Hi Mara, next project: a small battery-driven robot vehicle that sprays crops in greenhouses. Our growers still walk the furrows with a lance and breathe the mist. They want to stand outside and steer it remotely. We'd build it to order, one grower at a time, about 30 a year, and crop height differs with every customer. Build cost should stay under 8,000 euros each, so no spending that only pays back over thousands.

It carries 40 kg of liquid, drives at 1 m/s and works two hours on a charge, from the 29 V, 10 A chargers they already own. Keep it within 850 mm wide, 900 long and 1,850 high, and under 90 kg dry. It has to clear 60 mm clods, turn within a 3.5 m circle at the row end, and stay put on a 10 degree ramp with the power off, even with one wheel in a rut. Spray to both sides, leaves from 0.85 to 1.45 m up, at least 3.5 litres a minute in all, with either side shut off at the edge rows. The spray height must shift by 150 mm or more as the crop grows. Everything gets wet, muddy and hosed down.

In winter they want the bare vehicle for hauling, so the spraying gear comes off with one ordinary tool and weighs under 30 kg empty. Leftover liquid has to be carried away by one person, 25 kg at most per lift. People work in the same house: it must stop when it touches someone, with a stop button in reach from the front and from the back. And somebody will lean on it: 100 N sideways at the very top mustn't tip it, even empty.

The designer's answer:

**What the ramp and the ruts ask**

1. At the limits the filled vehicle weighs 90 + 40 = 130 kg. A 10° ramp pulls with 130 × 9.81 × sin 10° = 222 N. Rolling resistance, taken as 5 %, adds about 63 N, so climbing needs 285 N. A rut can leave one rear wheel light, so the other must hold and pull alone.

**Turning without tearing up the furrow**

2. The front wheels steer and the rear wheels drive. Skid steering would save the linkage, but dragging four tyres round takes 0.7 × 1,275 N × 0.25 m = 223 N·m. Over a mean track of 618 mm that is 361 N a side, or 47 N·m at the wheels, above the 40 N·m peak of the drive below.

3. Each rear wheel has its own motor, gears and spring brake in one bought transaxle. A single motor with a differential would lose its pull through the light wheel. A 200 W motor at 3,000 rpm gives 0.637 N·m; × 40 × 0.9 = 22.9 N·m, or 176 N at the tyre. Both give 352 N against 285 N. One alone needs 37 N·m of its 40 N·m peak; with the rolling guessed and the motor's heat left out, that isn't shown, and is to be worked out and tested. One 0.8 N·m brake holds 0.8 × 40 / 0.13 = 246 N against 222 N.

4. Both axles are rigid. A rocking front axle would keep all wheels loaded, but the front tyres pass 6 mm under the body's edge. Rocking 5° would need some 25 mm more height under the tanks. The price is the light wheel, which decision 3 covers for holding, but not yet for pulling.

5. A worm gearmotor turns a 20-tooth pinion on a rack. The worm holds the angle without a brake. Twisting the front tyres at rest takes about 640 N × 0.7 × 35 mm = 16 N·m, plus 2 N·m of rolling. The motor's 4.5 N·m on a 12.5 mm pitch radius gives 360 N. At full lock the shorter lever is 57 mm, so at least 20 N·m remains. A 12 N·m slip clutch limits knocks to 960 N on the rack.

6. The kingpins are 16 mm, since the wheel's middle stands 72.5 mm outboard. A doubled wheel load of 640 N gives 46 N·m and 117 MPa. A 12 mm pin would see 273 MPa before any side load.

**A body without expensive tools**

7. A welded frame of 25 × 25 × 2 steel tube carries everything, and the shell only covers it. In the front end member a doubled axle load gives 400 N × 92.5 mm over about 920 mm³ at the nut hole: 40 MPa. A self-supporting moulded body would need a large mould, spread over 30 a year. The cost aim therefore decides for a 3 mm ASA shell, vacuum formed over one raised tool, with 3° of draft.

**Liquid that one person can carry off**

8. Two 20-litre tanks stand side by side. One 40-litre tank would be a 40 kg lift; each of these is about 21 kg full. They are strapped in and have valved couplings, so they leave without spilling.

9. Tray, pump, valves and mast form one sprayer on two 8 mm aluminium plates. Four M8 screws with one hex key hold it to the frame. Four cable plugs, each with its own pole count, cannot be swapped.

10. The mast is an 80 mm slotted aluminium profile. Each boom's bracket clamps anywhere over 200 mm of it, so one build suits every crop. A drilled tube would be cheaper but only allows steps. Four nozzles a side at 235 mm pitch turn ±30° by hand.

11. Eight tips at 0.5 L/min use 4 L/min at 4 bar. The pump gives 6.5 L/min at 5 bar, and the surplus returns through a jet near each tank's floor and stirs it. Two solenoid valves shut either side.

**Stopping among people**

12. A contact edge runs round the body's foot. One stop button sits on the front of the deck, another on the mast's back at 1,200 mm. All act through a safety relay on the contactor, which cuts the drives, drops both brakes and shuts the valves. The controller starts every run at a low speed, and gives 1 m/s only once the driver has checked that the house is empty and confirms it on the remote.

13. A 25.6 V, 20 Ah lithium iron phosphate battery suits the 29 V chargers and lies low between the axles. Drives, pump and steering draw 21 + 5 + 1.8 = 28 A at rating, under the 40 A main fuse. Peaks of 37 + 5 + 3.5 = 46 A exceed it, so how long they may last is to be worked out from its curve.

**Making 30 a year**

- Frame and front axle: sawn tube and laser-cut steel, welded and powder coated. Most holes are drilled after welding, so that distortion doesn't move them.
- Hangers, deck, control box, valve brackets: laser-cut sheet, bent where needed, no dedicated tools.
- Rack housing, saddles, arm brackets, pipe clamps: milled 6061. Hubs, knuckles, stub axles: turned.
- Rack and pinion: teeth cut, induction hardened, seats ground.
- Corner caps and deck clips: printed nylon, no mould.
- Boom pipes: stainless tube with turned ends welded in.
- Two circuit boards, for steering with power switching and for the sprayer, lacquered with their plugs masked.
- Bought: wheels, transaxle, gearmotor, bearings, joints, battery, switchgear, computer, radio, tanks, pump, valves, nozzles.

**Cables and hoses**

- Under the deck the cables are bundled and tied every 150 mm. Entry grommets are slit, so leads pass with their plugs on.
- Suction hoses are 18 mm outside, clear of the booms' travel. Pressure hoses are 14 mm. Each boom's hose loops aft to follow its height.

**Assembly and service**

1. Weld and coat the frame, set its rivet nuts, fill the rear service panel.
2. Bolt on the front axle with its steering, then the transaxle on its hangers, then the wheels.
3. Fit battery tray, electrics and battery; then shell, deck and control box.
4. Build the sprayer on a bench. Strainer, cock and bleed valve go on to their short hoses before they are screwed down.
5. Fit hatch, sprayer and tanks, connect, test with water.

For service the hatch opens the battery bay once the sprayer is off. Fuses, isolator and charge socket are reached from the rear.

**Check against the brief**

- Width 770, length 808, height 1,657 mm with booms raised, within 850, 900 and 1,850 mm: met. The softer contact edge brings the length to 800 + 2 × 50 = 900 mm, and the tyre guards have (850 − 770) / 2 = 40 mm a side, so both are to be checked again.
- Clearance 68 mm under the rear gear case: met on round tyres; how much of the spare 8 mm they lose under load is to be tested.
- Dry mass: 72 kg estimated, perhaps 80; to be weighed.
- 40 kg of liquid: met by tank volume; the loaded vehicle is to be tested.
- 1 m/s: not shown. 75 rpm × π × 0.26 m = 1.02 m/s leaves 2 % for tyres flattened by the load, so it must be measured. The controller also keeps it slower in reverse, and whenever people are in the house; whether that will do is still to be asked of the buyer.
- Ramp with one wheel light: met in brake torque, 246 N against 222 N; tyre grip to be tested.
- Turning circle: about 3.1 m against 3.5 m, met on paper. At lock the wheels stand at 30° and 26° where true rolling asks for 21° outside, so the tyres scrub. Edge and guards out to 850 × 900 mm would move each corner 106 mm sideways and 46 mm lengthways, and the circle to as much as 3.1 + 2 × √(0.106² + 0.046²) = 3.3 m, so it is to be tested.
- Two hours: 512 Wh / 220 W = 2.3 h; the mean power is to be tested.
- Charger: met. A 10 A charge fuse would have no margin over the charger's 10 A. Hours of 10 A ask for 10 / 0.75 = 13 A, so the fuse has 15 A, on 2.5 mm² leads and a socket rated for 15 A.
- Spray height 0.73 to 1.63 m for leaves at 0.85 to 1.45 m, shift 200 mm for 150 mm, 4 L/min for 3.5 L/min, sides shut separately: met.
- Sprayer: about 22 kg empty, to be weighed; one tool, met. Full tank 21 kg, under 25 kg: met.
- Sideways push: 100 N × 1.66 m = 166 N·m against 706 N × 0.309 m = 218 N·m, so it stands. The mast's stiffness is to be tested. The plastic studs of the top nozzles, which take this push, fail on paper: 100 N × 53 mm / 136 mm³ = 39 MPa, above polypropylene's yield of some 35 MPa. They must be metal.
- Stop on touch: missed at the tyres. The rear ones stand 66 mm outside the contact edge on each side, the front ones 13 mm, and more when steered. Before release they need guards that carry an edge of their own. Where the edge does touch, both brakes still take at least 130 kg × (1 m/s)² / (2 × 492 N) = 0.13 m to stop, far more than the 4 mm edge can give. The 900 mm length leaves room for 50 mm, enough only below √(2 × 492 N × 0.05 m / 130 kg) = 0.6 m/s, and less once the rear tyres slip, with the brakes' delay, or where a guard behind a rear tyre takes part of the depth. So before release it needs a softer edge of that depth. As the driver outside may not see who is among the crop, the controller also keeps to a lower speed whenever people are in the house, to be found by test.
- Stop buttons front and back: met on the mast, at 1.2 m. The front one is only 0.42 m up, under the 0.6 m that ISO 13850 advises, so it must be raised, like the loose one that follows. The sprayer takes the mast's button away with it, which would leave the bare vehicle only the front one. So a second boxed button comes loose with the vehicle, on a 4 mm aluminium plate. The sprayer's two rear screws hold it at the rear of the deck, and it plugs in where the mast's was. Without it the safety relay stays open and nothing drives. The radio's antenna leaves with the mast too, so the same plate carries a second one, glued on, which plugs into the antenna's socket. Its range so low down is to be tested. The plate isn't drawn, as the model has the sprayer on.
- Steering from outside: open. The model has a radio but no camera or handset, so the handset, the driver's view of the row and the radio's range are to be worked out before release.
- Hosing down: to be tested. The circuit boards are lacquered, since bare ones would corrode where damp gets in.
- Cost: not costed, so nothing yet shows the 8,000 euros; the parts must be priced before release. Bought drives and tanks, stock profiles and the single forming tool serve it.

One more test: with empty tanks both brakes together are strong for the weight, so hard stops in reverse must show that the front wheels stay down. They lift once the centre of mass is above 0.25 m × 706 N / 492 N = 0.36 m, likely with the mast on, so a lower centre of mass or brakes that drop in steps must be worked out. Speed doesn't shift that limit, only how far they rise, so the controller holds reverse to a lower top speed, to be found in the same test before release.

Two more things still have to be worked out, and the model has neither. The tyre guards with their own edge must clear the steered front tyres and the clods. The softer contact edge must fit between the tyres' tops and the service window.

design.py (build123d, millimetres) builds the pieces and their assembly, and ends with product, the parts list, where each made piece names the folder of its shop programs. Its other words: bodies: what moves as one, the first standing still; joins: how the copies of a body hold; joints: a tree, each at 0 in the pose drawn; stops: copies that meet at the end of a range; loops: pins that close a linkage; couples: gears, screws, belts and cables; rolls: how it runs on the floor; cables: drawn only; order: each copy with the way it comes from, and how far; show: about six seconds of the product at work; along: threaded on before the wire is fixed; carries: the load of its use; yearly: how many are made in a year; spec: the ratings, loads, sizes and flows of such a product; drives: what moves each axis; tools: tool points with their payload; unit: two parts of one bought reducer or screw. Part 1 of 5:

FILE: design.py
"""Greenhouse spraying robot: a front-steered, rear-driven carrier with a lift-off two-tank sprayer.

The front is towards -y, the robot's left towards +x. Of each pair, copy 1 is the left one.
"""

import functools
import math
from collections import namedtuple

from build123d import *


UP, DOWN, LEFT, RIGHT, FORE, AFT = (0, 0, 1), (0, 0, -1), (1, 0, 0), (-1, 0, 0), (0, -1, 0), (0, 1, 0)
SIDES = (1, -1)
ADD, CUT = Mode.ADD, Mode.SUBTRACT

# ---------------------------------------------------------------- holes

# ISO metric coarse threads, and G1/4
G14 = 13.16
PITCH = {3: 0.5, 4: 0.7, 5: 0.8, 6: 1.0, 8: 1.25, 12: 1.75, G14: 1.337}
TAP_DRILL = {4: 3.3, 5: 4.2, 6: 5.0, 8: 6.8, G14: 11.8}
CLEAR = {3: 3.4, 4: 4.5, 5: 5.5, 6: 6.6, 8: 9.0}
RELIEF_D, RELIEF_L = 9.4, 2.5  # behind M12
SINK = 2.24  # head of ISO 10642 over its thread
CLINCH_HOLE = {4: 5.4, 6: 8.7}
STANDOFF_D, STANDOFF_H = 4.2, 8
RIVET_NUT = {4: (6, 16), 6: (9, 14), 8: (11, 17)}  # hole, length
HEX_KEY = {3: 2.5, 4: 3, 5: 4, 6: 5, 8: 6}

Bore = namedtuple("Bore", "at way d depth tap tap_depth sink", defaults=(0, 0, 0))


def plain(points, way, d, depth):
    return [Bore(p, way, d, depth) for p in points]


def sunk(points, way, screw, depth):
    return [Bore(p, way, CLEAR[screw], depth, sink=round(SINK * screw, 1)) for p in points]


def tapped(points, way, screw, depth, blind=False):
    return [Bore(p, way, TAP_DRILL[screw], depth + (3 * PITCH[screw] if blind else 0), screw, depth) for p in points]


def four(x, y, z=0):
    return [(s * x, t * y, z) for s in SIDES for t in SIDES]


def circle_of(count, d, z=0):
    return [(d / 2 * math.cos(2 * math.pi * k / count), d / 2 * math.sin(2 * math.pi * k / count), z) for k in range(count)]


# ---------------------------------------------------------------- wheels

TYRE_D, TYRE_W, LUGS, TREAD_DEPTH = 260, 100, 30, 4
SIDEWALL_RINGS = (92, 108)  # radii
AXLE_Z = TYRE_D / 2
FRONT_Y, REAR_Y, FRONT_TRACK, REAR_TRACK = -230, 270, 565, 670
RIM_D, RIM_W, RIM_T, RIM_FLANGE_D = 127, 72, 2, 148  # 5 inch rim
WHEEL_PILOT, WHEEL_PCD, WHEEL_SCREWS = 50, 70, 4
HUB_IN, HUB_OUT, HUB_FLANGE_D = -37, 25, 88  # along the axle, from the wheel's middle
HUB_PILOT = WHEEL_PILOT - 0.1
FRONT_FLANGE_T, REAR_FLANGE_T, REAR_BOSS_D = 14, 12, 40
B6203, B6902, B6901, B6005, B6001 = (17, 40, 12), (15, 28, 7), (12, 24, 6), (25, 47, 12), (12, 28, 8)  # bore, outside, width
SEAT_GRIP, SEAT_PLAY, BUSH_GRIP = 0.01, 0.01, 0.04  # bearing seats k5 or M7, and g6; bushes r7
HUB_GRIP = 0.02  # N7: the outer rings turn with an aluminium hub, which grows in the heat
FRONT_HUB_WAIST = 34
SPACER_BORE, SPACER_D, SPACER_L = 17.5, 23, HUB_OUT - HUB_IN - 2 * B6203[2]
SHAFT_D, KEY_W, KEY_L, KEYWAY_TO = 20, 6, 45, 12.8  # DIN 6885 A
AXLE_END, REAR_AXLE_END = 45, 48
HUB_WASHER = (13, 30, 6)  # DIN 7349 M12: bore, outside, thickness
FRONT_HUB_HOLES = tapped(circle_of(WHEEL_SCREWS, WHEEL_PCD, -RIM_T), DOWN, 8, FRONT_FLANGE_T)
REAR_HUB_HOLES = tapped(circle_of(WHEEL_SCREWS, WHEEL_PCD, -RIM_T), DOWN, 8, REAR_FLANGE_T)
KEY_SEAT = SHAFT_D / 2 - 3.5
BEAD, RIM_EDGE = RIM_D / 2, RIM_W / 2
TYRE_INSIDE = [(RIM_FLANGE_D / 2, RIM_EDGE - 7), (100, 42), (119, 24)]
HUB_SEAT = B6203[1] - HUB_GRIP


def flange(t, inner_boss):
    """Profile of a hub from its inner end to the wheel's seat."""
    back = -RIM_T - t
    return [(inner_boss - 2, HUB_IN), (inner_boss, HUB_IN + 1), (inner_boss, back), (HUB_FLANGE_D - 2, back), (HUB_FLANGE_D, back + 1), (HUB_FLANGE_D, -RIM_T - 1), (HUB_FLANGE_D - 2, -RIM_T), (HUB_PILOT, -RIM_T)]


FRONT_HUB = [*flange(FRONT_FLANGE_T, HUB_PILOT), (HUB_PILOT, HUB_OUT - 1), (HUB_PILOT - 2, HUB_OUT)]
FRONT_HUB_BORE = [(HUB_SEAT + 1, HUB_OUT), (HUB_SEAT, HUB_OUT - 0.5), (HUB_SEAT, HUB_OUT - B6203[2]), (FRONT_HUB_WAIST, HUB_OUT - B6203[2]),
                  (FRONT_HUB_WAIST, HUB_IN + B6203[2]), (HUB_SEAT, HUB_IN + B6203[2]), (HUB_SEAT, HUB_IN + 0.5), (HUB_SEAT + 1, HUB_IN)]
REAR_HUB = [*flange(REAR_FLANGE_T, REAR_BOSS_D), (HUB_PILOT, 5), (HUB_PILOT - 2, 6), (REAR_BOSS_D, 6), (REAR_BOSS_D, HUB_OUT - 1), (REAR_BOSS_D - 2, HUB_OUT)]
REAR_HUB_BORE = [(SHAFT_D + 1, HUB_OUT), (SHAFT_D, HUB_OUT - 0.5), (SHAFT_D, HUB_IN + 0.5), (SHAFT_D + 1, HUB_IN)]

# ---------------------------------------------------------------- body

BODY_W, BODY_L, BODY_R, SHOULDER_R, SHELL_T = 630, 800, 75, 30, 3
SHELL_DRAFT = 3  # the walls lean so that they leave the tool
SHELL_Z, DECK_Z, DECK_T = 268, 400, 3
FRAME_TOP = DECK_Z - DECK_T
SHELL_H = FRAME_TOP - SHELL_Z
DECK_W, DECK_L, DECK_R = 562, 732, 42
OPENING_W, OPENING_L, OPENING_R = 520, 692, 8
CAP_LEG, CAP_Z, CAP_T, CAP_GAP = 90, 342, 2.5, 0.2
PEG_Z, PEG_D, PEG_HOLE, PEG_L = 356, 8, 8.5, 7
CUP_SEAT, CUP_H, CUP_FLOOR = SHELL_T + 0.36, 5.3, 1.5  # the washer's rim spans the hollow of the corner
BAND_H, BAND_T, BAND_LIP = 19, 4, 2
BAND_LEAD = (BODY_W / 2 - 14, -24, 2)  # the band is a contact edge all round; its lead leaves inside the left wall
WINDOW_W, WINDOW_H, WINDOW_R = 284, 56, 10  # in the rear wall, before the service panel
CLIP_L, CLIP_W, CLIP_T = 68, 18, 4
LEAN = math.radians(SHELL_DRAFT)
CORNER_X, CORNER_Y = BODY_W / 2 - BODY_R, BODY_L / 2 - BODY_R
CORNERS = ((1, 1), (-1, 1), (-1, -1), (1, -1))


def wall_place(x, y, out, z, radius=0):
    """Point and outward normal of the shell's wall at height z, over the place where it stands at (x, y) + radius along out."""
    flat = Vector(*out, 0).normalized()
    point = Vector(x, y, z - SHELL_Z) + flat * (radius - (z - SHELL_Z) * math.tan(LEAN))
    return point, flat * math.cos(LEAN) + Vector(0, 0, math.sin(LEAN))


PEGS = [wall_place(s * CORNER_X, t * CORNER_Y, (s, t), PEG_Z, BODY_R) for s, t in CORNERS]
SHELL_HOLES = [Bore(tuple(p), tuple(-n), PEG_HOLE, SHELL_T + 1) for p, n in PEGS]

# ---------------------------------------------------------------- frame

TUBE, TUBE_WALL, TUBE_R = 25, 2, 3
FRAME_W, FRAME_L = 510, 685
FRAME_Z = FRAME_TOP - TUBE / 2
RAIL_X, END_Y = (FRAME_W - TUBE) / 2, (FRAME_L - TUBE) / 2
MEMBER_L = FRAME_W - 2 * TUBE
CROSS_Y = (-65, 215)
STRINGER_X, STRINGER_Y = 137.5, (CROSS_Y[0] - END_Y) / 2
STRINGER_L = CROSS_Y[0] + END_Y - TUBE
MODULE_X, MODULE_FRONT_Y, DECK_BOLT_X, BAY_SCREW_X, HANGER_SCREW_Y = 200, -150, 215, 160, 105
REAR_SCREW_Y = (-115, -40, 35)  # from the rear axle
TAB_L, TAB_W, TAB_T, TAB_REACH = 22, 28, 4, 16
TAB_Z = FRAME_TOP - SHELL_T - TAB_T
TABS = [(s * FRAME_W / 2, y, 90 - 90 * s) for s in SIDES for y in (-270, -85, 100)] + [(s * 200, t * FRAME_L / 2, 90 * t) for t in SIDES for s in SIDES]
DECK_SCREWS = [(round(x + TAB_REACH * math.cos(math.radians(a)), 1), round(y + TAB_REACH * math.sin(math.radians(a)), 1)) for x, y, a in TABS]
FLUSH_SCREWS, CLIP_SCREWS = DECK_SCREWS[:-2], DECK_SCREWS[-2:]
HATCH_SCREWS = [(s * MODULE_X, y) for y in CROSS_Y for s in SIDES]
MODULE_SCREWS = [(s * STRINGER_X, MODULE_FRONT_Y) for s in SIDES] + HATCH_SCREWS[2:]  # ahead of the tanks and behind them
DECK_BOLTS = HATCH_SCREWS[:2] + [(s * DECK_BOLT_X, -END_Y) for s in SIDES]
BOX_SCREWS = [(s * STRINGER_X, y) for y in (-END_Y, STRINGER_Y) for s in SIDES]


def nut_holes(points, way, screw):
    return plain(points, way, RIVET_NUT[screw][0], TUBE_WALL + 4)


RAIL_HOLES = nut_holes([(TUBE / 2, REAR_Y + y, 0) for y in REAR_SCREW_Y], RIGHT, 8)
END_HOLES = nut_holes([(s * STRINGER_X, 0, TUBE / 2) for s in SIDES], DOWN, 6) + nut_holes([(s * DECK_BOLT_X, 0, TUBE / 2) for s in SIDES], DOWN, 8)
CROSS_HOLES = nut_holes([(s * MODULE_X, 0, TUBE / 2) for s in SIDES], DOWN, 8) + nut_holes([(s * BAY_SCREW_X, TUBE / 2, 0) for s in SIDES], FORE, 6)
STRINGER_HOLES = (nut_holes([(0, s * HANGER_SCREW_Y, -TUBE / 2) for s in SIDES], UP, 8) + nut_holes([(0, 0, TUBE / 2)], DOWN, 6)
                  + nut_holes([(0, MODULE_FRONT_Y - STRINGER_Y, TUBE / 2)], DOWN, 8))
TAB_HOLES = tapped([(TAB_REACH, 0, TAB_T)], DOWN, 4, TAB_T)
# The service panel stands back from the rear wall, so that nothing on it is struck in reversing
PANEL_W, PANEL_H, PANEL_T, PANEL_Y, PANEL_Z, STAY_T, STAY_X = 310, 70, 3, 366, 325, 4, 148
PANEL_HOLE, PANEL_DEPTH, PANEL_X = 22.5, 40, (-40, -110, 120)  # isolator, key switch, charge socket
FUSES_X, FUSES_SIZE, FUSES_DEPTH, FUSES_SCREW_X = 45, (74, 38), 33, 46
PANEL_HOLES = tapped([(FUSES_X + s * FUSES_SCREW_X, 0, PANEL_T) for s in SIDES], DOWN, 4, PANEL_T)
SHELL_SCREW_HOLES = plain([(x, y, SHELL_H) for x, y in DECK_SCREWS], DOWN, 6, SHELL_T + 1)

# ---------------------------------------------------------------- front axle and steering

KINGPIN_X, KINGPIN_D, KINGPIN_PLAY = 210, 16, 0.06
BEAM_W, BEAM_H, BEAM_WALL, BEAM_Z, BEAM_END = 30, 40, 2, 209, 202
SLEEVE_D, SLEEVE_L, SLEEVE_Z = 32, 72, 172
BUSH_D, BUSH_L, BUSH_FLANGE_D, BUSH_FLANGE_T = 20, 20, 27, 2
THRUST_D, THRUST_T = 30, 2
KNUCKLE_D, KNUCKLE_FLAT, KNUCKLE_LOW = 36, 14, -20  # heights from the axle
KNUCKLE_HIGH = SLEEVE_Z - BUSH_FLANGE_T - THRUST_T - AXLE_Z
KINGPIN_TOP = SLEEVE_Z + SLEEVE_L + BUSH_FLANGE_T + 0.3 - AXLE_Z
KINGPIN_WASHER = (8.4, 23, 4)  # DIN 6340, centred by its M8 screw on the pin's end: 20 N m puts 105 MPa on 120 mm2
KINGPIN_HOLE, = tapped([(0, 0, KINGPIN_TOP)], DOWN, 8, 19, blind=True)
STUB_SPIGOT, STUB_COLLAR = 18, 23
STUB_ROOT = KINGPIN_X + KNUCKLE_FLAT - FRONT_TRACK / 2
STUB_START = STUB_ROOT - KNUCKLE_FLAT - KNUCKLE_D / 2 + 2
KINGPIN_SHAFT = KINGPIN_D - KINGPIN_PLAY
KNUCKLE_FLAT_TOP = 15
STUB_SHOULDER, STUB_SEAT = HUB_OUT - 0.5, B6203[0] - SEAT_PLAY


def thread_end(d, z, length):
    """Profile of an M12 end beyond the shoulder of diameter d at z, with its relief."""
    lead = (12 - RELIEF_D) / 2
    return [(d - 1, z), (RELIEF_D, z), (RELIEF_D, z + RELIEF_L), (12, z + RELIEF_L + lead), (12, z + length - lead), (RELIEF_D, z + length), (0, z + length)]


KNUCKLE = [(0, KNUCKLE_LOW), (KNUCKLE_D - 2, KNUCKLE_LOW), (KNUCKLE_D, KNUCKLE_LOW + 1), (KNUCKLE_D, KNUCKLE_HIGH - 1), (KNUCKLE_D - 2, KNUCKLE_HIGH),
           (KINGPIN_SHAFT, KNUCKLE_HIGH), (KINGPIN_SHAFT, KINGPIN_TOP - 0.5), (KINGPIN_SHAFT - 1, KINGPIN_TOP), (0, KINGPIN_TOP)]
STUB_AXLE = [(0, STUB_START), (STUB_SPIGOT - 2.1, STUB_START), (STUB_SPIGOT - 0.1, STUB_START + 1), (STUB_SPIGOT - 0.1, STUB_ROOT), (STUB_COLLAR, STUB_ROOT), (STUB_COLLAR, HUB_IN),
             (STUB_SEAT, HUB_IN), (STUB_SEAT, STUB_SHOULDER - 0.5), *thread_end(STUB_SEAT, STUB_SHOULDER, AXLE_END - STUB_SHOULDER)]
ARM_OUT, ARM_AHEAD, ARM_W, ARM_T = 10, 72, 24, 8  # splayed as far as the tyres allow, for the inner wheel to turn further; the tie rods stay within 15 degrees of the rack
ARM_L, ARM_SPLAY = math.hypot(ARM_OUT, ARM_AHEAD), math.degrees(math.atan2(ARM_OUT, ARM_AHEAD))
ARM_HOLES = tapped([(ARM_L, 0, ARM_T / 2)], DOWN, 8, ARM_T)
STEER_RANGE, STOP_ANGLE, INNER_STOP = 150, 27.2, 32  # of the pinion: 30 and 26 degrees at the wheels; of the outer and the inner wheel at the stop
HANGER_X, HANGER_T, HANGER_FACE, HANGER_W, HANGER_LEDGE = STRINGER_X + TUBE / 2, 4, 40, 36, 28
HANGER_TOP = FRAME_TOP - TUBE - BEAM_Z
HANGER_HOLES = plain([(-TUBE / 2, STRINGER_Y - FRONT_Y + s * HANGER_SCREW_Y, HANGER_TOP) for s in SIDES], DOWN, CLEAR[8], HANGER_T)
_lean = math.radians(STOP_ANGLE - ARM_SPLAY)
HANGER_TIP = round(KINGPIN_X - HANGER_FACE * math.tan(_lean) - ARM_W / 2 / math.cos(_lean) - HANGER_X, 1)

RACK_Y, RACK_Z, RACK_D, RACK_PLAY, RACK_L = -286, 164, 16, 0.05, 276
MODULE, PINION_TEETH, BACKLASH, RACK_GAPS, RACK_PITCH_LINE = 1.25, 20, 0.1, 23, 5.75
PINION_R, TOOTH_PITCH = MODULE * PINION_TEETH / 2, math.pi * MODULE
PINION_Y = RACK_Y + RACK_PITCH_LINE + PINION_R
RACK_FLAT, RACK_FLAT_L, RACK_TAP_DEPTH = RACK_PITCH_LINE + MODULE, 92, 16
RACK_HOLES = [h for s in SIDES for h in tapped([(0, 0, s * RACK_L / 2)], (0, 0, -s), 8, RACK_TAP_DEPTH, blind=True)]
HOUSING_L, HOUSING_H, HOUSING_FRONT, HOUSING_BACK, HOUSING_EDGE = 196, 38, -22, 36, 2
RACK_BUSH_L, WIPER_D, WIPER_L = 12, 22, 4
GREASE_HOLE = Bore((26, HOUSING_BACK, 0), FORE, TAP_DRILL[6], HOUSING_BACK - 8, 6, 8)
HOUSING_SCREWS = [(s * 55, y) for s in SIDES for y in (-15, 28)]
HOUSING_HOLES = plain([(x, y, HOUSING_H / 2) for x, y in HOUSING_SCREWS], DOWN, CLEAR[5], HOUSING_H)
PINION_FACE, PINION_FOOT, PINION_NECK, PINION_SHAFT, PINION_FLAT = 14, -16, 15, 10, 4  # heights from the rack's axis
PINION_COLLARS = (15, 18)
WELL_FOOT = HOUSING_H / 2 - PINION_FOOT
WELL_PLUG_D, WELL_PLUG_H = 20, 2.5  # the well is open below, for a sleeve to back the inner ring or drive the bearing out
PINION_WELL = [(B6902[1] - SEAT_GRIP, WELL_FOOT - B6901[2]), (B6901[1] - SEAT_GRIP, WELL_FOOT), (WELL_PLUG_D, HOUSING_H)]  # diameter, depth
RACK_PLATE_T, RACK_PLATE_Y, GUSSET_T = 6, (-24, 66), 4
PILOT_D, PILOT_PLAY = B6902[1], 0.02  # one bore in the plate centres the upper bearing from below and the gearmotor's spigot from above
RACK_PLATE_W = HOUSING_L + 3  # the housing goes in between the welded gussets
RACK_PLATE_Z = RACK_Z + HOUSING_H / 2
GEARMOTOR_Z, GEARMOTOR_H, GEARMOTOR_SPOT = RACK_PLATE_Z + RACK_PLATE_T, 36, 1.5
GEARMOTOR_SCREWS = [(x, s * 14) for x in (-15, 23) for s in SIDES]
PINION_TOP = GEARMOTOR_Z + GEARMOTOR_H - RACK_Z
PINION_TIP_D, PINION_SEAT_TOP = MODULE * (PINION_TEETH + 2), PINION_NECK + B6902[2]
LOWER_SEAT, UPPER_SEAT = B6901[0] + SEAT_GRIP, B6902[0] + SEAT_GRIP
PINION = [(0, PINION_FOOT), (B6901[0] - 1, PINION_FOOT), (LOWER_SEAT, PINION_FOOT + 0.5), (LOWER_SEAT, PINION_FOOT + B6901[2]), (PINION_COLLARS[0], PINION_FOOT + B6901[2]),
          (PINION_COLLARS[0], -PINION_FACE / 2 - 1), (PINION_COLLARS[0] + 2, -PINION_FACE / 2), (PINION_TIP_D, -PINION_FACE / 2), (PINION_TIP_D, PINION_FACE / 2),
          (PINION_COLLARS[1] + 2, PINION_FACE / 2), (PINION_COLLARS[1], PINION_FACE / 2 + 1),
          (PINION_COLLARS[1], PINION_NECK), (UPPER_SEAT, PINION_NECK), (UPPER_SEAT, PINION_SEAT_TOP + 0.5), (B6902[0] - 1, PINION_SEAT_TOP + 1),
          (PINION_SHAFT + 1.56, PINION_SEAT_TOP + 1), (PINION_SHAFT - 0.04, PINION_SEAT_TOP + 1.8), (PINION_SHAFT - 0.04, PINION_TOP - 0.5), (PINION_SHAFT - 1.04, PINION_TOP), (0, PINION_TOP)]
PINION_FLAT_Z = (PINION_SEAT_TOP + 2.5, PINION_TOP)
MAGNET_D, MAGNET_H, MAGNET_SEAT, SENSOR_SCREW_X, SENSOR_H, SENSOR_GAP = 6, 3, 6.1, 17, 26, 1
HOLDER_D, HOLDER_H, HOLDER_STEM, HOLDER_SEAT = 7.8, 8, 6, 5  # passes the gearmotor's D bore, and keeps the magnet 5 off the steel of the pinion
HOLDER = [(0, -HOLDER_STEM), (HOLDER_SEAT - 0.66, -HOLDER_STEM), (HOLDER_SEAT - 0.06, 0.3 - HOLDER_STEM), (HOLDER_SEAT - 0.06, 0), (HOLDER_D, 0), (HOLDER_D, HOLDER_H), (0, HOLDER_H)]
RACK_PLATE_HOLES = tapped([(x, PINION_Y - RACK_Y + y, 0) for x, y in GEARMOTOR_SCREWS], UP, 4, RACK_PLATE_T) + tapped([(x, y, 0) for x, y in HOUSING_SCREWS], UP, 5, RACK_PLATE_T)
INNER_BALL_X, ROD_END_L, ROD_BALL_W = RACK_L / 2 + 16, 36, 12
OUTER_BALL = (KINGPIN_X + ARM_OUT, FRONT_Y - ARM_AHEAD)
TIE_L = math.dist(OUTER_BALL, (INNER_BALL_X, RACK_Y))
ARM_Z = RACK_Z - ROD_BALL_W / 2 - ARM_T / 2

# ---------------------------------------------------------------- rear axle

REAR_T, REAR_FRONT, REAR_BACK, REAR_LOW, REAR_FOOT_W = 3, -140, 60, -18, 80  # the hanger, from the axle
AXLE_TUBE_D, SADDLE_X, SADDLE_W, SADDLE_L, SADDLE_H, SADDLE_CAP_H, SADDLE_GAP, SADDLE_SCREW_Y = 36, 233, 28, 76, 32, 25, 0.5, 28
SADDLE_SCREWS = [(0, s * SADDLE_SCREW_Y, SADDLE_GAP) for s in SIDES]
SADDLE_HOLES, SADDLE_CAP_HOLES = tapped(SADDLE_SCREWS, UP, 8, SADDLE_H - SADDLE_GAP), plain(SADDLE_SCREWS, UP, CLEAR[8], SADDLE_CAP_H - SADDLE_GAP)
# The front tyres pass 6 under the shell, so the beam cannot rock; each rear wheel has its own motor, gears and brake, and holds or pulls while the other is light
LAY_Z, MOTOR_Z, CASE_HALF, CASE_WALL, CASE_WEB, MOTOR_D, MOTOR_L = 62.4, 108.8, 53, 10, 9, 96, 100
STAGES = (6.4, 6.25)
TUBE_BEARINGS = (CASE_HALF - CASE_WALL, 274)
MOTOR_END = CASE_HALF + MOTOR_L
BRAKE_L, ENCODER_L = 32, 20
SHAFT_SHOULDER = REAR_TRACK / 2 + HUB_IN
CASE_INNER = CASE_HALF - CASE_WALL
AXLE_GEAR, LAY_GEAR, GEAR_FACE = (11, 27), (28, 41), 0.4  # where the two stages lie, and the room between their pitch drums
LAY_PINION_R, MOTOR_PINION_R = LAY_Z / (1 + STAGES[0]), (MOTOR_Z - LAY_Z) / (1 + STAGES[1])
TUBE_END = TUBE_BEARINGS[1] + B6005[2] + 5
BRAKE_END = MOTOR_END + BRAKE_L
MOTOR_BOX_X, MOTOR_BOX_W, BRAKE_PLUG_H, ENCODER_PLUG_H = 105, 36, 52, 35
SMALL_BEARINGS = [(CASE_WEB - B6001[2], LAY_Z), (CASE_INNER, LAY_Z), (CASE_INNER, MOTOR_Z), (MOTOR_END - 10, MOTOR_Z)]
KEY_AT = REAR_TRACK / 2 + (HUB_IN + HUB_OUT) / 2

# ---------------------------------------------------------------- battery bay

BAY_W, BAY_T, BAY_Z, BAY_WALL_H, BAY_LIP_H, BAY_POST_W, BAY_PLAY = 380, 2, 200, 40, 20, 60, 0.2
BAY_Y, BAY_L = sum(CROSS_Y) / 2, CROSS_Y[1] - CROSS_Y[0] - TUBE - 2 * BAY_PLAY
BAY_FLOOR = BAY_Z + BAY_T
HATCH_W, HATCH_L, HATCH_R, HATCH_GAP = 480, 302, 12, 0.5  # its seam lies over the frame's tubes all round
FINGER_D, FINGER_HOLES = 30, [(s * 208, BAY_Y) for s in SIDES]  # between the battery tray and the side rails
BATTERY_W, BATTERY_L, BATTERY_H, POLE_X, POLE_Y, POLE_H = 165, 175, 150, 55, 65, 12
STRAP_W, STRAP_T, STRAP_FOOT = 40, 2, 26
PAD_FREE, PAD_T, PAD_L, PAD_Y = 6, 4, 50, 57
STRAP_SCREW_Y = BATTERY_L / 2 + 19
POST_D, POST_H = 7.1, 10
BATTERY_POSTS = four((BATTERY_W + POST_D + 1) / 2, 55)
# Bought units: the middle of each, and its screws from there.
DRIVER_AT, DRIVER_SCREWS, DRIVER_H = (138, 126), [(0, 62), (0, -62)], 44
CONTACTOR_AT, CONTACTOR_SCREWS, CONTACTOR_H = (138, 28), [(32, 0), (-32, 0)], 60
CASE_AT, CASE_SCREWS = (-137, 48), [(0, 78), (0, -78)]
RELAY_AT, RELAY_SCREWS, RELAY_H = (138, -24), [(36, 0), (-36, 0)], 30
BAY_UNITS = [(DRIVER_AT, DRIVER_SCREWS), (CONTACTOR_AT, CONTACTOR_SCREWS), (CASE_AT, CASE_SCREWS), (RELAY_AT, RELAY_SCREWS)]
BAY_SCREWS = [(x + u, y + v) for (x, y), screws in BAY_UNITS for u, v in screws]
EAR_T = 3
CASE_W, CASE_L, CASE_H, CASE_T, CASE_POST_H, CASE_ENTRY_Z = 88, 140, 76, 2.5, 9, 50
CASE_LID_SCREWS = four(CASE_W / 2 - 6, CASE_L / 2 - 6, CASE_H)
ENTRY_HOLE, ENTRY_D, ENTRY_WAY, ENTRY_SLIT = 38, 44, 7, 0.4
ENTRY_WAYS = circle_of(16, 27)[1::2]
BOARD_T, BOARD_R = 1.6, 3
CART_BOARD, CART_BOARD_HOLES = (70, 112), four(30, 51)
CART_PLUGS = {"supply": (-11, -48), "motor": (11, -48), "sensor": (-26, -37), "key": (-26, -26), "driver": (-26, -15), "computer": (26, -37), "stop": (26, -26), "coil": (26, -15)}
# The plugs on top of each unit, from its middle; each is drawn in one with its socket
PLUG_RISE = 10
DRIVER_PLUGS = {"plus": (-22, -40), "minus": (22, -40), "bus": (0, -14), "left motor": (-22, 6), "right motor": (-30, 40),
                "left brake": (24, 40), "left encoder": (24, 14), "right brake": (-4, 26), "right encoder": (4, 44)}
CONTACTOR_PLUGS = {"in": (12, 0), "out": (-12, 5), "branch": (-12, -5), "coil": (2, -15)}  # out and branch are two lugs on one stud
RELAY_PLUGS = {"loop": (-18, 9), "mast stop": (-4, 0), "front stop": (-18, -9), "edge": (18, 0)}
FUSES_PLUGS = {"battery": (-27, -10), "minus": (-9, -10), "main": (9, -10), "switched": (27, -10), "logic": (-9, 10), "pump": (9, 10), "charge": (27, 10)}
ISOLATOR_DEPTH, ISOLATOR_PLUGS = 35, {"in": (-11, 0), "out": (11, 0)}

# ---------------------------------------------------------------- black box

BOX_W, BOX_L, BOX_H, BOX_T, BOX_Y = 327, 177, 161, 2, -269.5
PLINTH_W, PLINTH_L, PLINTH_H, PLINTH_R = 304, 170, 20, 6
PLINTH_WINDOW, PLINTH_TOE_X, PLINTH_TOE_W, PLINTH_TOE = (244, 144), 124, 30, 7
PLINTH_REBATE = (200, 7, 5)  # along its front, between the toes
PLINTH_HOLES = plain([(x, y - BOX_Y, 0) for x, y in BOX_SCREWS], UP, CLEAR[6], PLINTH_H)
BOX_Z = DECK_Z + PLINTH_H
BOX_FLOOR = BOX_Z + BOX_T
LID_GAP, LID_H, GASKET_FREE, GASKET_T, GASKET_W = 0.5, 26, 6, 4, 10
LID_W, LID_L = BOX_W + 2 * (LID_GAP + BOX_T), BOX_L + 2 * (LID_GAP + BOX_T)
LID_TOP = BOX_Z + BOX_H + GASKET_T + BOX_T
LID_SCREW_X, LID_SCREW_DROP, LID_SHOULDER, LID_HOLE = 148, 17, 5.5, 6.4
END_RIVETS, END_RIVET_D, VENT_AT, VENT_D = [(s * 76, 8) for s in SIDES], 3, (0, 15), 6  # in each end, from the middle of the floor
COMPUTER_AT, COMPUTER_SCREWS, COMPUTER_H = (-80, -270), [(0, 62), (0, -62)], 46
REGULATOR_AT, REGULATOR_SCREWS, REGULATOR_H = (74, -318), [(42, 0), (-42, 0)], 32
RADIO_AT, RADIO_SCREWS, RADIO_H = (-6, -310), [(0, 23), (0, -23)], 22
BOX_UNITS = [(COMPUTER_AT, COMPUTER_SCREWS), (REGULATOR_AT, REGULATOR_SCREWS), (RADIO_AT, RADIO_SCREWS)]
UNIT_SCREWS = [(x + u, y + v) for (x, y), screws in BOX_UNITS for u, v in screws]
ENTRY_AT, SPRAY_BOARD_AT = (-8, -240), (76, -243)
SPRAY_BOARD, SPRAY_BOARD_HOLES = (96, 70), four(43, 30)
SPRAY_PLUGS = {"supply": (28, -27), "pump": (6, -27), "valves": (-14, -27), "bus": (-30, -27)}
COMPUTER_PLUGS = {"cart": (-22, 36), "spray": (-22, 14), "radio": (-10, -40)}
REGULATOR_PLUGS = {"in": (-22, -8), "out": (22, -8)}
RADIO_PLUGS = {"data": (-11, -8), "antenna": (8, -8)}
SOCKETS_AT, SOCKET_PITCH, SOCKET_HOLE, PLUG_H = (-115, 266), 32, 16.5, 42
SOCKET_XY = [(SOCKETS_AT[0] + s * SOCKET_PITCH / 2, SOCKETS_AT[1] + t * SOCKET_PITCH / 2) for s, t in ((1, -1), (-1, 1), (-1, -1), (1, 1))]  # antenna, pump, valves, stop button
Coding = namedtuple("Coding", "kind poles key")  # the key's angle from the first contact; no plug enters another's socket
CONNECTORS = {"Antenna": Coding("coaxial 50 ohm", 1, None), "Pump": Coding("2 poles, 10 A, coding A", 2, 90), "Valve": Coding("3 poles, 5 A, coding B", 3, 180), "Stop": Coding("4 poles, 5 A, coding C", 4, 45)}
SOCKET_FACE, CONTACT_CIRCLE, CONTACT_D, CONTACT_L = 14, 6, 1.6, 8
DECK_SINKS = sunk([(x, y, DECK_T) for x, y in FLUSH_SCREWS], DOWN, 4, DECK_T)
FRONT_STOP_AT, LEGEND_D, LEGEND_T = (-210, -212), 60, 0.5  # the carrier's own stop button, on the deck beside the box

# ---------------------------------------------------------------- tank tray

TANK_W, TANK_L, TANK_H, TANK_R, TANK_SHOULDER, TANK_HEEL, TANK_WALL = 252, 320, 305, 38, 72, 14, 2.5
TANK_X, TANK_Y = 131, 40
TANK_SEAMS, SEAM_W, SEAM_DEPTH = (56, 211), 2, 0.5  # mould lines round the walls
NECK_Y, NECK_D, NECK_H, TANK_CAP_D, TANK_CAP_H, TANK_CAP_RIBS = -63, 100, 27, 116, 28, 48
PICKUP_AT, RETURN_Y, SIDE_PORT, PORT_D, PORT_BOSS, PORT_PAD = (-34, 12), 84, (108, 185), 20, 3, 36
NECK_BLEND = [(170, TANK_H - 34), (120, TANK_H + 2)]  # a cone that runs out in the front shoulder
# Each fitting passes a plain hole, and a nut inside draws its flange on to a gasket
PORT_SEAL_FREE, PORT_SEAL, PORT_FLANGE, PORT_THREAD, PORT_NUT_H = 2.4, 2, 30, 14, 6
PORT_FACE = PORT_BOSS + PORT_SEAL
# Both returns end in the same jet near the floor, so each tank gets half of the bypass and is stirred until it is empty.
# The two jets take 0.04 bar with both booms on, 0.12 with one and 0.24 with the pump's whole flow
DIP_GAP, JET_D, JET_Z = 3, 4, 40
DROP_D, DROP_BORE, DROP_SOCKET, DROP_REACH, DROP_R = 12, 8, 12, 56, 30
STUB_L, RETURN_STUB, PICKUP_STUB = 9, 16, 20  # threads of the couplings
CAP_SEAT = 22  # the seal's place above the cap's rim
PICKUP_H, PICKUP_TURN = 15, (-35, 0)
PICKUP_LEAN = (0, math.sin(math.radians(68)), math.cos(math.radians(68)))
PICKUP_OUT = tuple(Vector(0, 0, PICKUP_H) + Vector(PICKUP_LEAN) * (11 + STUB_L))
BELL_H = 25
RETURN_IN = (0, 0, BELL_H + STUB_L)
BELT_Y, BELT_W, BELT_T = 46, 25, 1.5
PLATE_T, ANGLE, ANGLE_T = 8, 40, 4
PLATE_TOP = DECK_Z + PLATE_T
TANK_Z = PLATE_TOP + ANGLE_T
TRAY_W, TRAY_L = 2 * TANK_X + TANK_W + 12, TANK_L + 12
LONG_SCREW_X, LONG_SCREW_IN, SHORT_SCREW_Y, SHORT_SCREW_IN, BEARER_W = (-180, -60, 60, 180), 23, 100, 25, 70
CORNER_T, CORNER_LEG, CORNER_DROP = 2, 40, 5
MITRE_GAP = CORNER_T  # each angle ends where the corner plate's fold begins
CORNER_RIVETS, RIVET_D, RIVET_HOLE = ((15, 30), (29, 14)), 5, 5.1  # from the tray's corner, and up from its underside
FOOT_W, FOOT_Y, FOOT_LUG_W, FOOT_DOWEL = 496, (-114, -45), 30, 16  # the heads of the hatch's bolts find the foot's place
MAST_PLATE_Y, MAST_PLATE_W = (125, DECK_L / 2), 576
TRAY_SCREWS = {t: [(x, TANK_Y + t * (TRAY_L / 2 - LONG_SCREW_IN)) for x in LONG_SCREW_X] + [(x, TANK_Y + t * SHORT_SCREW_Y) for x in (TRAY_W / 2 - SHORT_SCREW_IN, 0, SHORT_SCREW_IN - TRAY_W / 2)] for t in SIDES}


def angle_holes(length, floor_x, floor_in):
    corner = [(s * (length / 2 - u), 0, z) for s in SIDES for u, z in CORNER_RIVETS]
    return sunk([(x, floor_in, ANGLE_T) for x in floor_x], DOWN, 5, ANGLE_T) + plain(corner, AFT, RIVET_HOLE, ANGLE_T)


LONG_HOLES = angle_holes(TRAY_W, LONG_SCREW_X, LONG_SCREW_IN)
SHORT_HOLES = angle_holes(TRAY_L, (-SHORT_SCREW_Y, SHORT_SCREW_Y), SHORT_SCREW_IN)
CORNER_HOLES = plain([(u, -CORNER_T, z) for u, z in CORNER_RIVETS], AFT, RIVET_HOLE, CORNER_T) + plain([(-CORNER_T, u, z) for u, z in CORNER_RIVETS], LEFT, RIVET_HOLE, CORNER_T)
BEARER_HOLES = sunk([(0, t * SHORT_SCREW_Y, ANGLE_T) for t in SIDES], DOWN, 5, ANGLE_T)

# ---------------------------------------------------------------- mast and booms

MAST, MAST_Y, MAST_TOP, SLOT_X = 80, 250, 1392, 20  # 40 series profile, slot 8
MAST_L, MAST_FACE = MAST_TOP - PLATE_TOP, MAST_Y - MAST / 2
MAST_SLOT = (8.2, 4.3, 20, 7, 9, 12.3)  # mouth, lip; widest, to that depth; floor's width and depth
BAR, BAR_R = 25, 3  # 25 series profile, slot 6
BAR_SLOT = (6.2, 2, 12, 4, 6, 7)
CROSSBAR_L, BOOM_ARM_Z, BOOM_ARM_END = 268, 1310, 205
BOOM_ARM_Y = MAST_Y - SLOT_X
BRACKET_T, BRACKET_H, SOCKET_W, SOCKET_L, SOCKET_PLAY, SOCKET_SCREW = 8, 70, 37, 20, 0.2, 13
SLOT_BAR_L, SLOT_BAR_PITCH = 62, 50
SLIDE_T = 1  # acetal between bracket and mast
END_PLUG_T = 3
BRACKET_SCREWS = [(x, s * SLOT_BAR_PITCH / 2) for x in (0, 2 * SLOT_X) for s in SIDES]  # aft and up from the arm's axis
BRACKET_HOLES = plain([(x, y, 0) for x, y in BRACKET_SCREWS], UP, CLEAR[6], BRACKET_T)
SOCKET_HOLES = sunk([(0, 0, 0)], UP, 6, BRACKET_T) + plain([(-SOCKET_W / 2, 0, BRACKET_T + SOCKET_SCREW)], LEFT, CLEAR[5], (SOCKET_W - BAR) / 2)
BOOM_ARM_L = BOOM_ARM_END - MAST / 2 - SLIDE_T - BRACKET_T - END_PLUG_T
BOOM_RISE, BOOM_DROP = 20, 180
BOOM_X, PIPE_D, PIPE_WALL, PIPE_Z = 160, 22, 1.5, 780
CLAMP_W, CLAMP_T, CLAMP_GAP, CLAMP_SCREW_X, CLAMP_CAP_Z, CLAMP_CAP_H, CLAMP_CAP_T = 48, 14, 0.5, 17, 15, 16, 16
CLAMP_SCREWS = [(s * CLAMP_SCREW_X, CLAMP_GAP, CLAMP_CAP_Z) for s in SIDES]
CLAMP_HOLES = tapped(CLAMP_SCREWS, AFT, 5, CLAMP_T) + plain([(x, y, 0) for x, y, _ in CLAMP_SCREWS], AFT, CLEAR[5], CLAMP_T)
CLAMP_CAP_HOLES = plain(CLAMP_SCREWS, AFT, CLEAR[5], CLAMP_CAP_T)
BOOM_Y = BOOM_ARM_Y + BAR / 2 + CLAMP_T + CLAMP_GAP
NOZZLE_Z, NOZZLE_PITCH, NOZZLE_AIM, NOZZLE_RANGE = 905, 235, 15, 30
NOZZLES = [NOZZLE_Z + k * NOZZLE_PITCH for k in range(4)]
SWIVEL_FACE, TIP_D, TIP_L, PLUG_L = 15, 8, 8, 6.5  # tips and plugs are M8 x 0.75
Swivel = namedtuple("Swivel", "r centre groove length tip plug")  # the ball, the spindle and the two seats, from the swivel's face
SWIVEL, END_SWIVEL = Swivel(21.5, 13, 13, 26, (16.5, 13, 0), (0, 29.5, 0)), Swivel(27, -7, 7, 14, (17, 7, 0), (0, 15, 0))
FRONT_OUTLET = (0, -SWIVEL_FACE - SWIVEL.plug[1], 0)
NOZZLE_HOLE, NOZZLE_THREAD, NOZZLE_HORN, END_NECK = 8, 30, 21, 26  # the end nozzle's stud begins so far under its middle
# End nozzle and hose elbow are turned to their aim, which takes up to one pitch, and locked there by a sealing nut
LOCK_FLATS, LOCK_H, LOCK_TURN, STUD_IN, ELBOW_YAW = 19, 5, 1.5, 10, 75
STUD_OUT = LOCK_H + LOCK_TURN
STUD_L, END_SEAT = STUD_OUT + STUD_IN, END_NECK + STUD_OUT
BOOM_FOOT_H, BOOM_TOP_H, BOOM_SPIGOT, BOOM_THREAD, ELBOW_DROP = 45, 10, 8, 14, 14
PIPE_L = NOZZLES[-1] - END_SEAT - BOOM_TOP_H - PIPE_Z
PIPE_HOLES = plain([(0, PIPE_D / 2, z - PIPE_Z) for z in NOZZLES[:-1]], FORE, NOZZLE_HOLE, 5)
ELBOW_IN, RETURN_SIDE_IN = (10, 0, ELBOW_DROP), (11 + STUB_L, 0, ELBOW_DROP)
BOOM_SPIGOT_D = PIPE_D - 2 * PIPE_WALL - 0.2
BOOM_FOOT, BOOM_TOP = ([(PIPE_D - 1, -high), (PIPE_D, 0.5 - high), (PIPE_D, 0), (BOOM_SPIGOT_D, 0), (BOOM_SPIGOT_D, BOOM_SPIGOT - 0.5), (BOOM_SPIGOT_D - 1, BOOM_SPIGOT)]
                       for high in (BOOM_FOOT_H, BOOM_TOP_H))
HEAD_T, HEAD_W, HEAD_LOW, MAST_CAP_T = 6, 76, 1358, 3
CROSSBAR_Z = MAST_TOP + MAST_CAP_T + BAR / 2
HEAD_SCREW_Z, HEAD_BAR_X = 1370, 30
CHEEK_Z = BOOM_ARM_Z + BRACKET_H / 2 + BOOM_RISE
CHEEK_GAP = MAST_CAP_T  # the cap's folds begin at the mast's edges
STOP_Z = BOOM_ARM_Z - BRACKET_H / 2 - BOOM_DROP - 6
MAST_HOLES = [Bore(p, UP, TAP_DRILL[8], 28, 8, 24) for p in four(SLOT_X, SLOT_X)] + [Bore((s * SLOT_X, SLOT_X, MAST_L), DOWN, TAP_DRILL[8], 22, 8, 18) for s in SIDES]
BOOM_ARM_HOLES = [Bore((0, 0, 0), UP, TAP_DRILL[6], 22, 6, 18)]
GUSSET_H, GUSSET_FOOT, GUSSET_W, GUSSET_SCREW_Z, GUSSET_SCREW_X = 90, 42, 72, 70, 28
CONDUIT_AT, CONDUIT_D, CONDUIT_CLIP_Z = (-52, 196), 12, (915, 1138)
ANTENNA_LOW = 1358
STOP_BOX_Z, STOP_BOX, STOP_BOX_DEPTH, STOP_BOX_EAR, STOP_GLAND = 1200, 64, 50, 41, (-18, 24, -42)  # on the mast's back
SADDLE_CLIP_Z, SADDLE_CLIP_HOSE = 580, (0, 13, 22)  # holds the left suction hose clear of its boom

# ---------------------------------------------------------------- pump and plumbing

HOSE_D, SUCTION_D, BARB_D, SUCTION_BARB_D, BARB_L, BARB_RIDGE = 14, 18, 9, 13, 16, 1.5
PUMP_AT, PUMP_Z, PUMP_D, PUMP_FEET = (195, 314), 66, 72, four(30, 43)
VALVE_AT, VALVE_SIZE, VALVE_Z, VALVE_T, VALVE_SCREW_Z = (272, 249), (34, 56, 40), 424, 3, (10, 28)
VALVE_FOOT_SCREWS = [(0, -12), (0, 8)]
STRAINER_AT, COCK_AT, FITTING_SCREW, SUCTION_Z = (32, 336), (-60, 336), (20, 21), 40
SPLITTER_AT, SPLITTER = (-205, 326), (40, 22, 18)  # one cable from the valve plug, one to each valve
MANIFOLD_Y, MANIFOLD_Z, MANIFOLD_SCREW_Z, BLEED_Z = 190, 745, 784, 860
PUMP_HEAD, PUMP_END, PUMP_BASE, FITTING_FOOT = (-92, -48), 78, 14.5, 4.5
PUMP_IN, PUMP_OUT = (PUMP_HEAD[0], STRAINER_AT[1] - PUMP_AT[1], SUCTION_Z), (-70, -22, PUMP_Z + 40)
COCK_W, COCK_TOP = 42, 58

COCK_IN, COCK_OUT = [(s * 11, 0, COCK_TOP) for s in SIDES], (COCK_W / 2, 0, SUCTION_Z)
STRAINER_OUT, STRAINER_IN = [(s * 15, 0, SUCTION_Z) for s in SIDES]
VALVE_IN, VALVE_OUT, VALVE_COIL = (-VALVE_SIZE[0] / 2, 2, 20), (0, -18, VALVE_SIZE[2]), (0, 12, VALVE_SIZE[2] + 34)
RISING = (0, -math.sin(math.radians(20)), math.cos(math.radians(20)))
# The regulator's barbs, from the middle of its bar on the mast's front.
MANIFOLD_PORTS = {"pump": ((54, 12, 0), AFT), "left valve": ((76, 12, 0), AFT), "right valve": ((44, -4, 11), RISING), "right tank": ((26, -4, 11), RISING), "left tank": ((88, 0, 0), LEFT)}
MANIFOLD_END, GAUGE_AT, BLEED_OUT = -66, (-8, -16, 0), 16
# The bleed valve takes from the regulator's pressure side and drains into its return, and so into the tanks
BLEED_BARBS = {"bleed": (-9, -BLEED_OUT, -36), "drain": (9, -BLEED_OUT, -36)}
MANIFOLD_PORTS |= {name: ((x, MAST_FACE - MANIFOLD_Y + y, 12), UP) for name, (x, y, _) in BLEED_BARBS.items()}
STEM_D, STEM_L = 10, 8  # M10 x 1, of the gauge and the knob
FOOT_HOLES = tapped([(x, y, PLATE_T) for x, y in TRAY_SCREWS[-1]], DOWN, 5, PLATE_T)
GUSSET_FEET = [(s * (MAST / 2 + GUSSET_SCREW_X), MAST_Y + t * SLOT_X) for s in SIDES for t in SIDES]
PUMP_SCREWS = [(PUMP_AT[0] + x, PUMP_AT[1] + y) for x, y, _ in PUMP_FEET]
VALVE_FEET = [(s * VALVE_AT[0] + x, VALVE_AT[1] + y) for s in SIDES for x, y in VALVE_FOOT_SCREWS]
FITTING_SCREWS = [(x + s * FITTING_SCREW[0], y + s * FITTING_SCREW[1]) for x, y in (STRAINER_AT, COCK_AT, SPLITTER_AT) for s in SIDES]
MAST_PLATE_HOLES = (
    tapped([(x, y, PLATE_T) for x, y in TRAY_SCREWS[1] + PUMP_SCREWS + VALVE_FEET + FITTING_SCREWS], DOWN, 5, PLATE_T)
    + tapped([(x, y, PLATE_T) for x, y in GUSSET_FEET], DOWN, 6, PLATE_T)
    + sunk([(x, MAST_Y + y, 0) for x, y, _ in four(SLOT_X, SLOT_X)], UP, 8, PLATE_T)
)


# ================================================================ features, added to the piece that is being built


def on(at, way=UP, x=None):
    """A place at that point, its z along way."""
    return Location(Plane(at, x_dir=x, z_dir=way))


def block(x, y, z, mode=ADD, r=0, along=Axis.Z):
    solid = Solid.make_box(abs(x[1] - x[0]), abs(y[1] - y[0]), abs(z[1] - z[0]), Plane((min(x), min(y), min(z))))
    add(solid.fillet(r, solid.edges().filter_by(along)) if r else solid, mode=mode)


def span(size, middle=0):
    return middle - size / 2, middle + size / 2


def rod(d, at, way, length, mode=ADD):
    add(Solid.make_cylinder(d / 2, length, Plane(at, z_dir=way)), mode=mode)


def ball(r, at, mode=ADD):
    add(Solid.make_sphere(r, Plane(at, z_dir=AFT)), mode=mode)


def prism(points, plane, depth, mode=ADD, r=0):
    """An outline on that plane, its corners rounded, extruded along the plane's normal."""
    with BuildSketch(plane) as outline:
        Polygon(*points, align=None)
        if r:
            fillet(outline.vertices(), r)
    extrude(outline.sketch, depth, dir=plane.z_dir, mode=mode)


def hexagon(flats, at, way, length, mode=ADD):
    prism([p[:2] for p in circle_of(6, flats / math.cos(math.pi / 6))], Plane(at, z_dir=way), length, mode)


def turned(profile, at=(0, 0, 0), way=UP, mode=ADD):
    """A profile of (diameter, z), revolved about way."""
    frame = Plane(at, z_dir=way)
    with BuildSketch(Plane(at, x_dir=frame.x_dir, z_dir=-frame.y_dir)) as half:
        Polygon(*[(d / 2, z) for d, z in profile], align=None)
    revolve(half.sketch, Axis(at, way), mode=mode)


def ring(bore, d, z0, z1, at=(0, 0, 0), way=UP, mode=ADD):
    turned([(bore, z0), (d, z0), (d, z1), (bore, z1)], at, way, mode)


def drill(holes):
    for h in holes:
        profile = [(0, 0), (h.sink, 0), (h.d, (h.sink - h.d) / 2)] if h.sink else [(0, 0), (h.tap or h.d, 0)]
        if h.tap:
            profile += [(h.tap, h.tap_depth)]
        if h.tap and h.depth > h.tap_depth:
            profile += [(h.d, h.tap_depth), (h.d, h.depth), (0, h.depth + 0.3 * h.d)]
        else:
            profile += [(h.d, h.depth)] * (not h.tap) + [(0, h.depth)]
        turned(profile, h.at, h.way, CUT)


def bend(centre, u, v, length, r, t):
    """A right-angle bend of inside radius r between the directions u and v; centre is the middle of its axis."""
    plane = Plane(centre, x_dir=u, z_dir=Vector(u).cross(Vector(v)))
    with BuildSketch(plane) as quarter:
        Circle(r + t)
        Circle(r, mode=CUT)
        Rectangle(r + t, r + t, align=Align.MIN, mode=Mode.INTERSECT)
    extrude(quarter.sketch, length / 2, both=True)


def barb(d, at, way):
    """A hose barb with its passage."""
    turned([(d - 3, 0), (d + 5, 0), (d + 5, 4), (d, 4), (d, 8), (d + BARB_RIDGE, 8), (d + BARB_RIDGE, 12), (d - 1, BARB_L), (d - 3, BARB_L)], at, way)


def tube(w, h, wall, plane, length):
    with BuildSketch(plane) as section:
        RectangleRounded(w, h, TUBE_R)
        RectangleRounded(w - 2 * wall, h - 2 * wall, TUBE_R - wall, mode=CUT)
    extrude(section.sketch, length / 2, both=True)


def channel(w, l, h, t):
    """A sheet folded up along both long sides."""
    block(span(w), span(l - 4 * t), (0, t))
    for s in SIDES:
        bend((0, s * (l / 2 - 2 * t), 2 * t), DOWN, (0, s, 0), w, t, t)
        block(span(w), (s * (l / 2 - t), s * l / 2), (2 * t, h))


def channel_end(l, h, t):
    """The plate that fills a channel's end; origin in the middle of the floor."""
    with BuildSketch() as outline:
        Rectangle(l - 2 * t, h - t, align=(Align.CENTER, Align.MIN))
        fillet(outline.vertices().group_by(Axis.Y)[0], t)
    extrude(outline.sketch, t)


# ================================================================ frame


def make_side_rail():
    with BuildPart() as rail:
        tube(TUBE, TUBE, TUBE_WALL, Plane.XZ, FRAME_L)
        drill(RAIL_HOLES)
    return rail.part


def make_end_member():
    with BuildPart() as member:
        tube(TUBE, TUBE, TUBE_WALL, Plane.YZ, MEMBER_L)
        drill(END_HOLES)
    return member.part


def make_cross_member():
    with BuildPart() as member:
        tube(TUBE, TUBE, TUBE_WALL, Plane.YZ, MEMBER_L)
        drill(CROSS_HOLES)
    return member.part


def make_stringer():
    with BuildPart() as stringer:
        tube(TUBE, TUBE, TUBE_WALL, Plane.XZ, STRINGER_L)
        drill(STRINGER_HOLES)
    return stringer.part


def make_deck_tab():
    with BuildPart() as tab:
        with BuildSketch() as outline:
            Rectangle(TAB_L, TAB_W, align=(Align.MIN, Align.CENTER))
            fillet(outline.vertices().group_by(Axis.X)[-1], 6)
        extrude(amount=TAB_T)
        drill(TAB_HOLES)
    return tab.part


def make_switch_stay():
    """Carries the service panel; origin on the floor, under the robot's middle."""
    low, high = span(PANEL_H, PANEL_Z)
    root, back, top, under = FRAME_L / 2, PANEL_Y - PANEL_T, FRAME_TOP - SHELL_T - 2, FRAME_TOP - TUBE + 1
    with BuildPart() as stay:
        prism([(root, under), (root, top), (root + 14, top), (back, high), (back, low), (back - 14, low)], Plane.YZ.offset(-STAY_T / 2), STAY_T)
    return stay.part


def make_service_panel():
    """Holds isolator, fuses, key switch and charge socket; origin in the middle of its back."""
    with BuildPart() as panel:
        with BuildSketch():
            RectangleRounded(PANEL_W, PANEL_H, 2)
            with Locations(*[(x, 0) for x in PANEL_X]):
                Circle(PANEL_HOLE / 2, mode=CUT)
            with Locations((FUSES_X, 0)):
                RectangleRounded(FUSES_SIZE[0] + 1, FUSES_SIZE[1] + 1, 4, mode=CUT)
        extrude(amount=PANEL_T)
        drill(PANEL_HOLES)
    return panel.part


# ================================================================ front axle and steering


def make_front_beam():
    with BuildPart() as beam:
        tube(BEAM_W, BEAM_H, BEAM_WALL, Plane.YZ, 2 * BEAM_END)
        with Locations(*[(s * KINGPIN_X, 0) for s in SIDES]):
            Cylinder(SLEEVE_D / 2, BEAM_H, mode=CUT)  # coped to the sleeves
    return beam.part


def make_kingpin_sleeve():
    with BuildPart() as sleeve:
        ring(BUSH_D, SLEEVE_D, 0, SLEEVE_L)
        chamfer(sleeve.edges().filter_by(GeomType.CIRCLE), 0.5)
    return sleeve.part


def make_left_hanger():
    """Origin on the beam's axis, at the web's inner face. The stringer lies on its ledge; the flange's tip is the steering stop."""
    t, top, low, tip = HANGER_T, HANGER_TOP - 2 * HANGER_T, -32, ARM_Z - ARM_T / 2 - 2 - BEAM_Z
    fold, fold_top, middle, ledge = 2 * t - HANGER_FACE, 110, STRINGER_Y - FRONT_Y, 2 * HANGER_SCREW_Y + 24
    front, back = span(ledge, middle)
    with BuildPart() as hanger:
        prism([(fold, low), (32, low), (back, top - 18), (back, top), (front, top), (front, top - 18), (fold, top - 34)], Plane.YZ, t)
        bend((2 * t, fold, (low + fold_top) / 2), RIGHT, FORE, fold_top - low, t, t)
        flange = [(2 * t, low), (HANGER_TIP - 13, tip), (HANGER_TIP, tip), (HANGER_TIP, tip + 12), (HANGER_W, -16), (HANGER_W, fold_top), (2 * t, fold_top)]
        prism(flange, Plane.XZ.offset(HANGER_FACE - t), t)
        bend((-t, middle, top), LEFT, UP, ledge, t, t)
        block((-HANGER_LEDGE, -t), (front, back), (HANGER_TOP - t, HANGER_TOP))
        block((0, t), span(BEAM_W + 0.4), span(BEAM_H + 0.4), CUT, TUBE_R, Axis.X)
        prism([(-8, 50), (34, 50), (84, top - 30), (-8, top - 30)], Plane.YZ, t, CUT, 10)
        drill(HANGER_HOLES)
    return hanger.part


def make_right_hanger():
    with BuildPart() as hanger:
        mirror(make_left_hanger(), about=Plane.YZ)
    return hanger.part


def make_rack_plate():
    """Origin over the rack's axis, on the underside."""
    with BuildPart() as plate:
        with BuildSketch():
            with Locations((0, sum(RACK_PLATE_Y) / 2)):
                RectangleRounded(RACK_PLATE_W, RACK_PLATE_Y[1] - RACK_PLATE_Y[0], 4)
            with Locations((0, PINION_Y - RACK_Y)):
                Circle((PILOT_D + PILOT_PLAY) / 2, mode=CUT)
        extrude(amount=RACK_PLATE_T)
        drill(RACK_PLATE_HOLES)
    return plate.part


def make_rack_gusset():
    """Origin on the beam's front face, level with its underside."""
    with BuildPart() as gusset:
        prism([(0, -RACK_PLATE_T), (0, 36), (-12, 36), (-62, 4), (-62, -13), (-44, -13), (-30, -RACK_PLATE_T)], Plane.YZ.offset(-GUSSET_T / 2), GUSSET_T)
    return gusset.part


def make_knuckle():
    """Knuckle and kingpin in one; origin where the stub axle crosses it."""
    with BuildPart() as knuckle:
        turned(KNUCKLE)
        block((KNUCKLE_FLAT, KNUCKLE_D), span(KNUCKLE_D), (KNUCKLE_LOW, KNUCKLE_FLAT_TOP), CUT)
        rod(STUB_SPIGOT, (KNUCKLE_D / 2, 0, 0), RIGHT, KNUCKLE_D, CUT)
        drill([KINGPIN_HOLE])
    return knuckle.part


def make_stub_axle():
    """Origin at the wheel's middle."""
    with BuildPart() as stub:
        turned(STUB_AXLE)
    return stub.part


def make_steering_arm():
    """Origin on the kingpin's axis."""
    with BuildPart() as arm:
        with BuildSketch():
            SlotCenterPoint((ARM_L / 2, 0), (ARM_L, 0), ARM_W)
            Circle(KNUCKLE_D / 2, mode=CUT)
        extrude(amount=ARM_T / 2, both=True)
        drill(ARM_HOLES)
    return arm.part
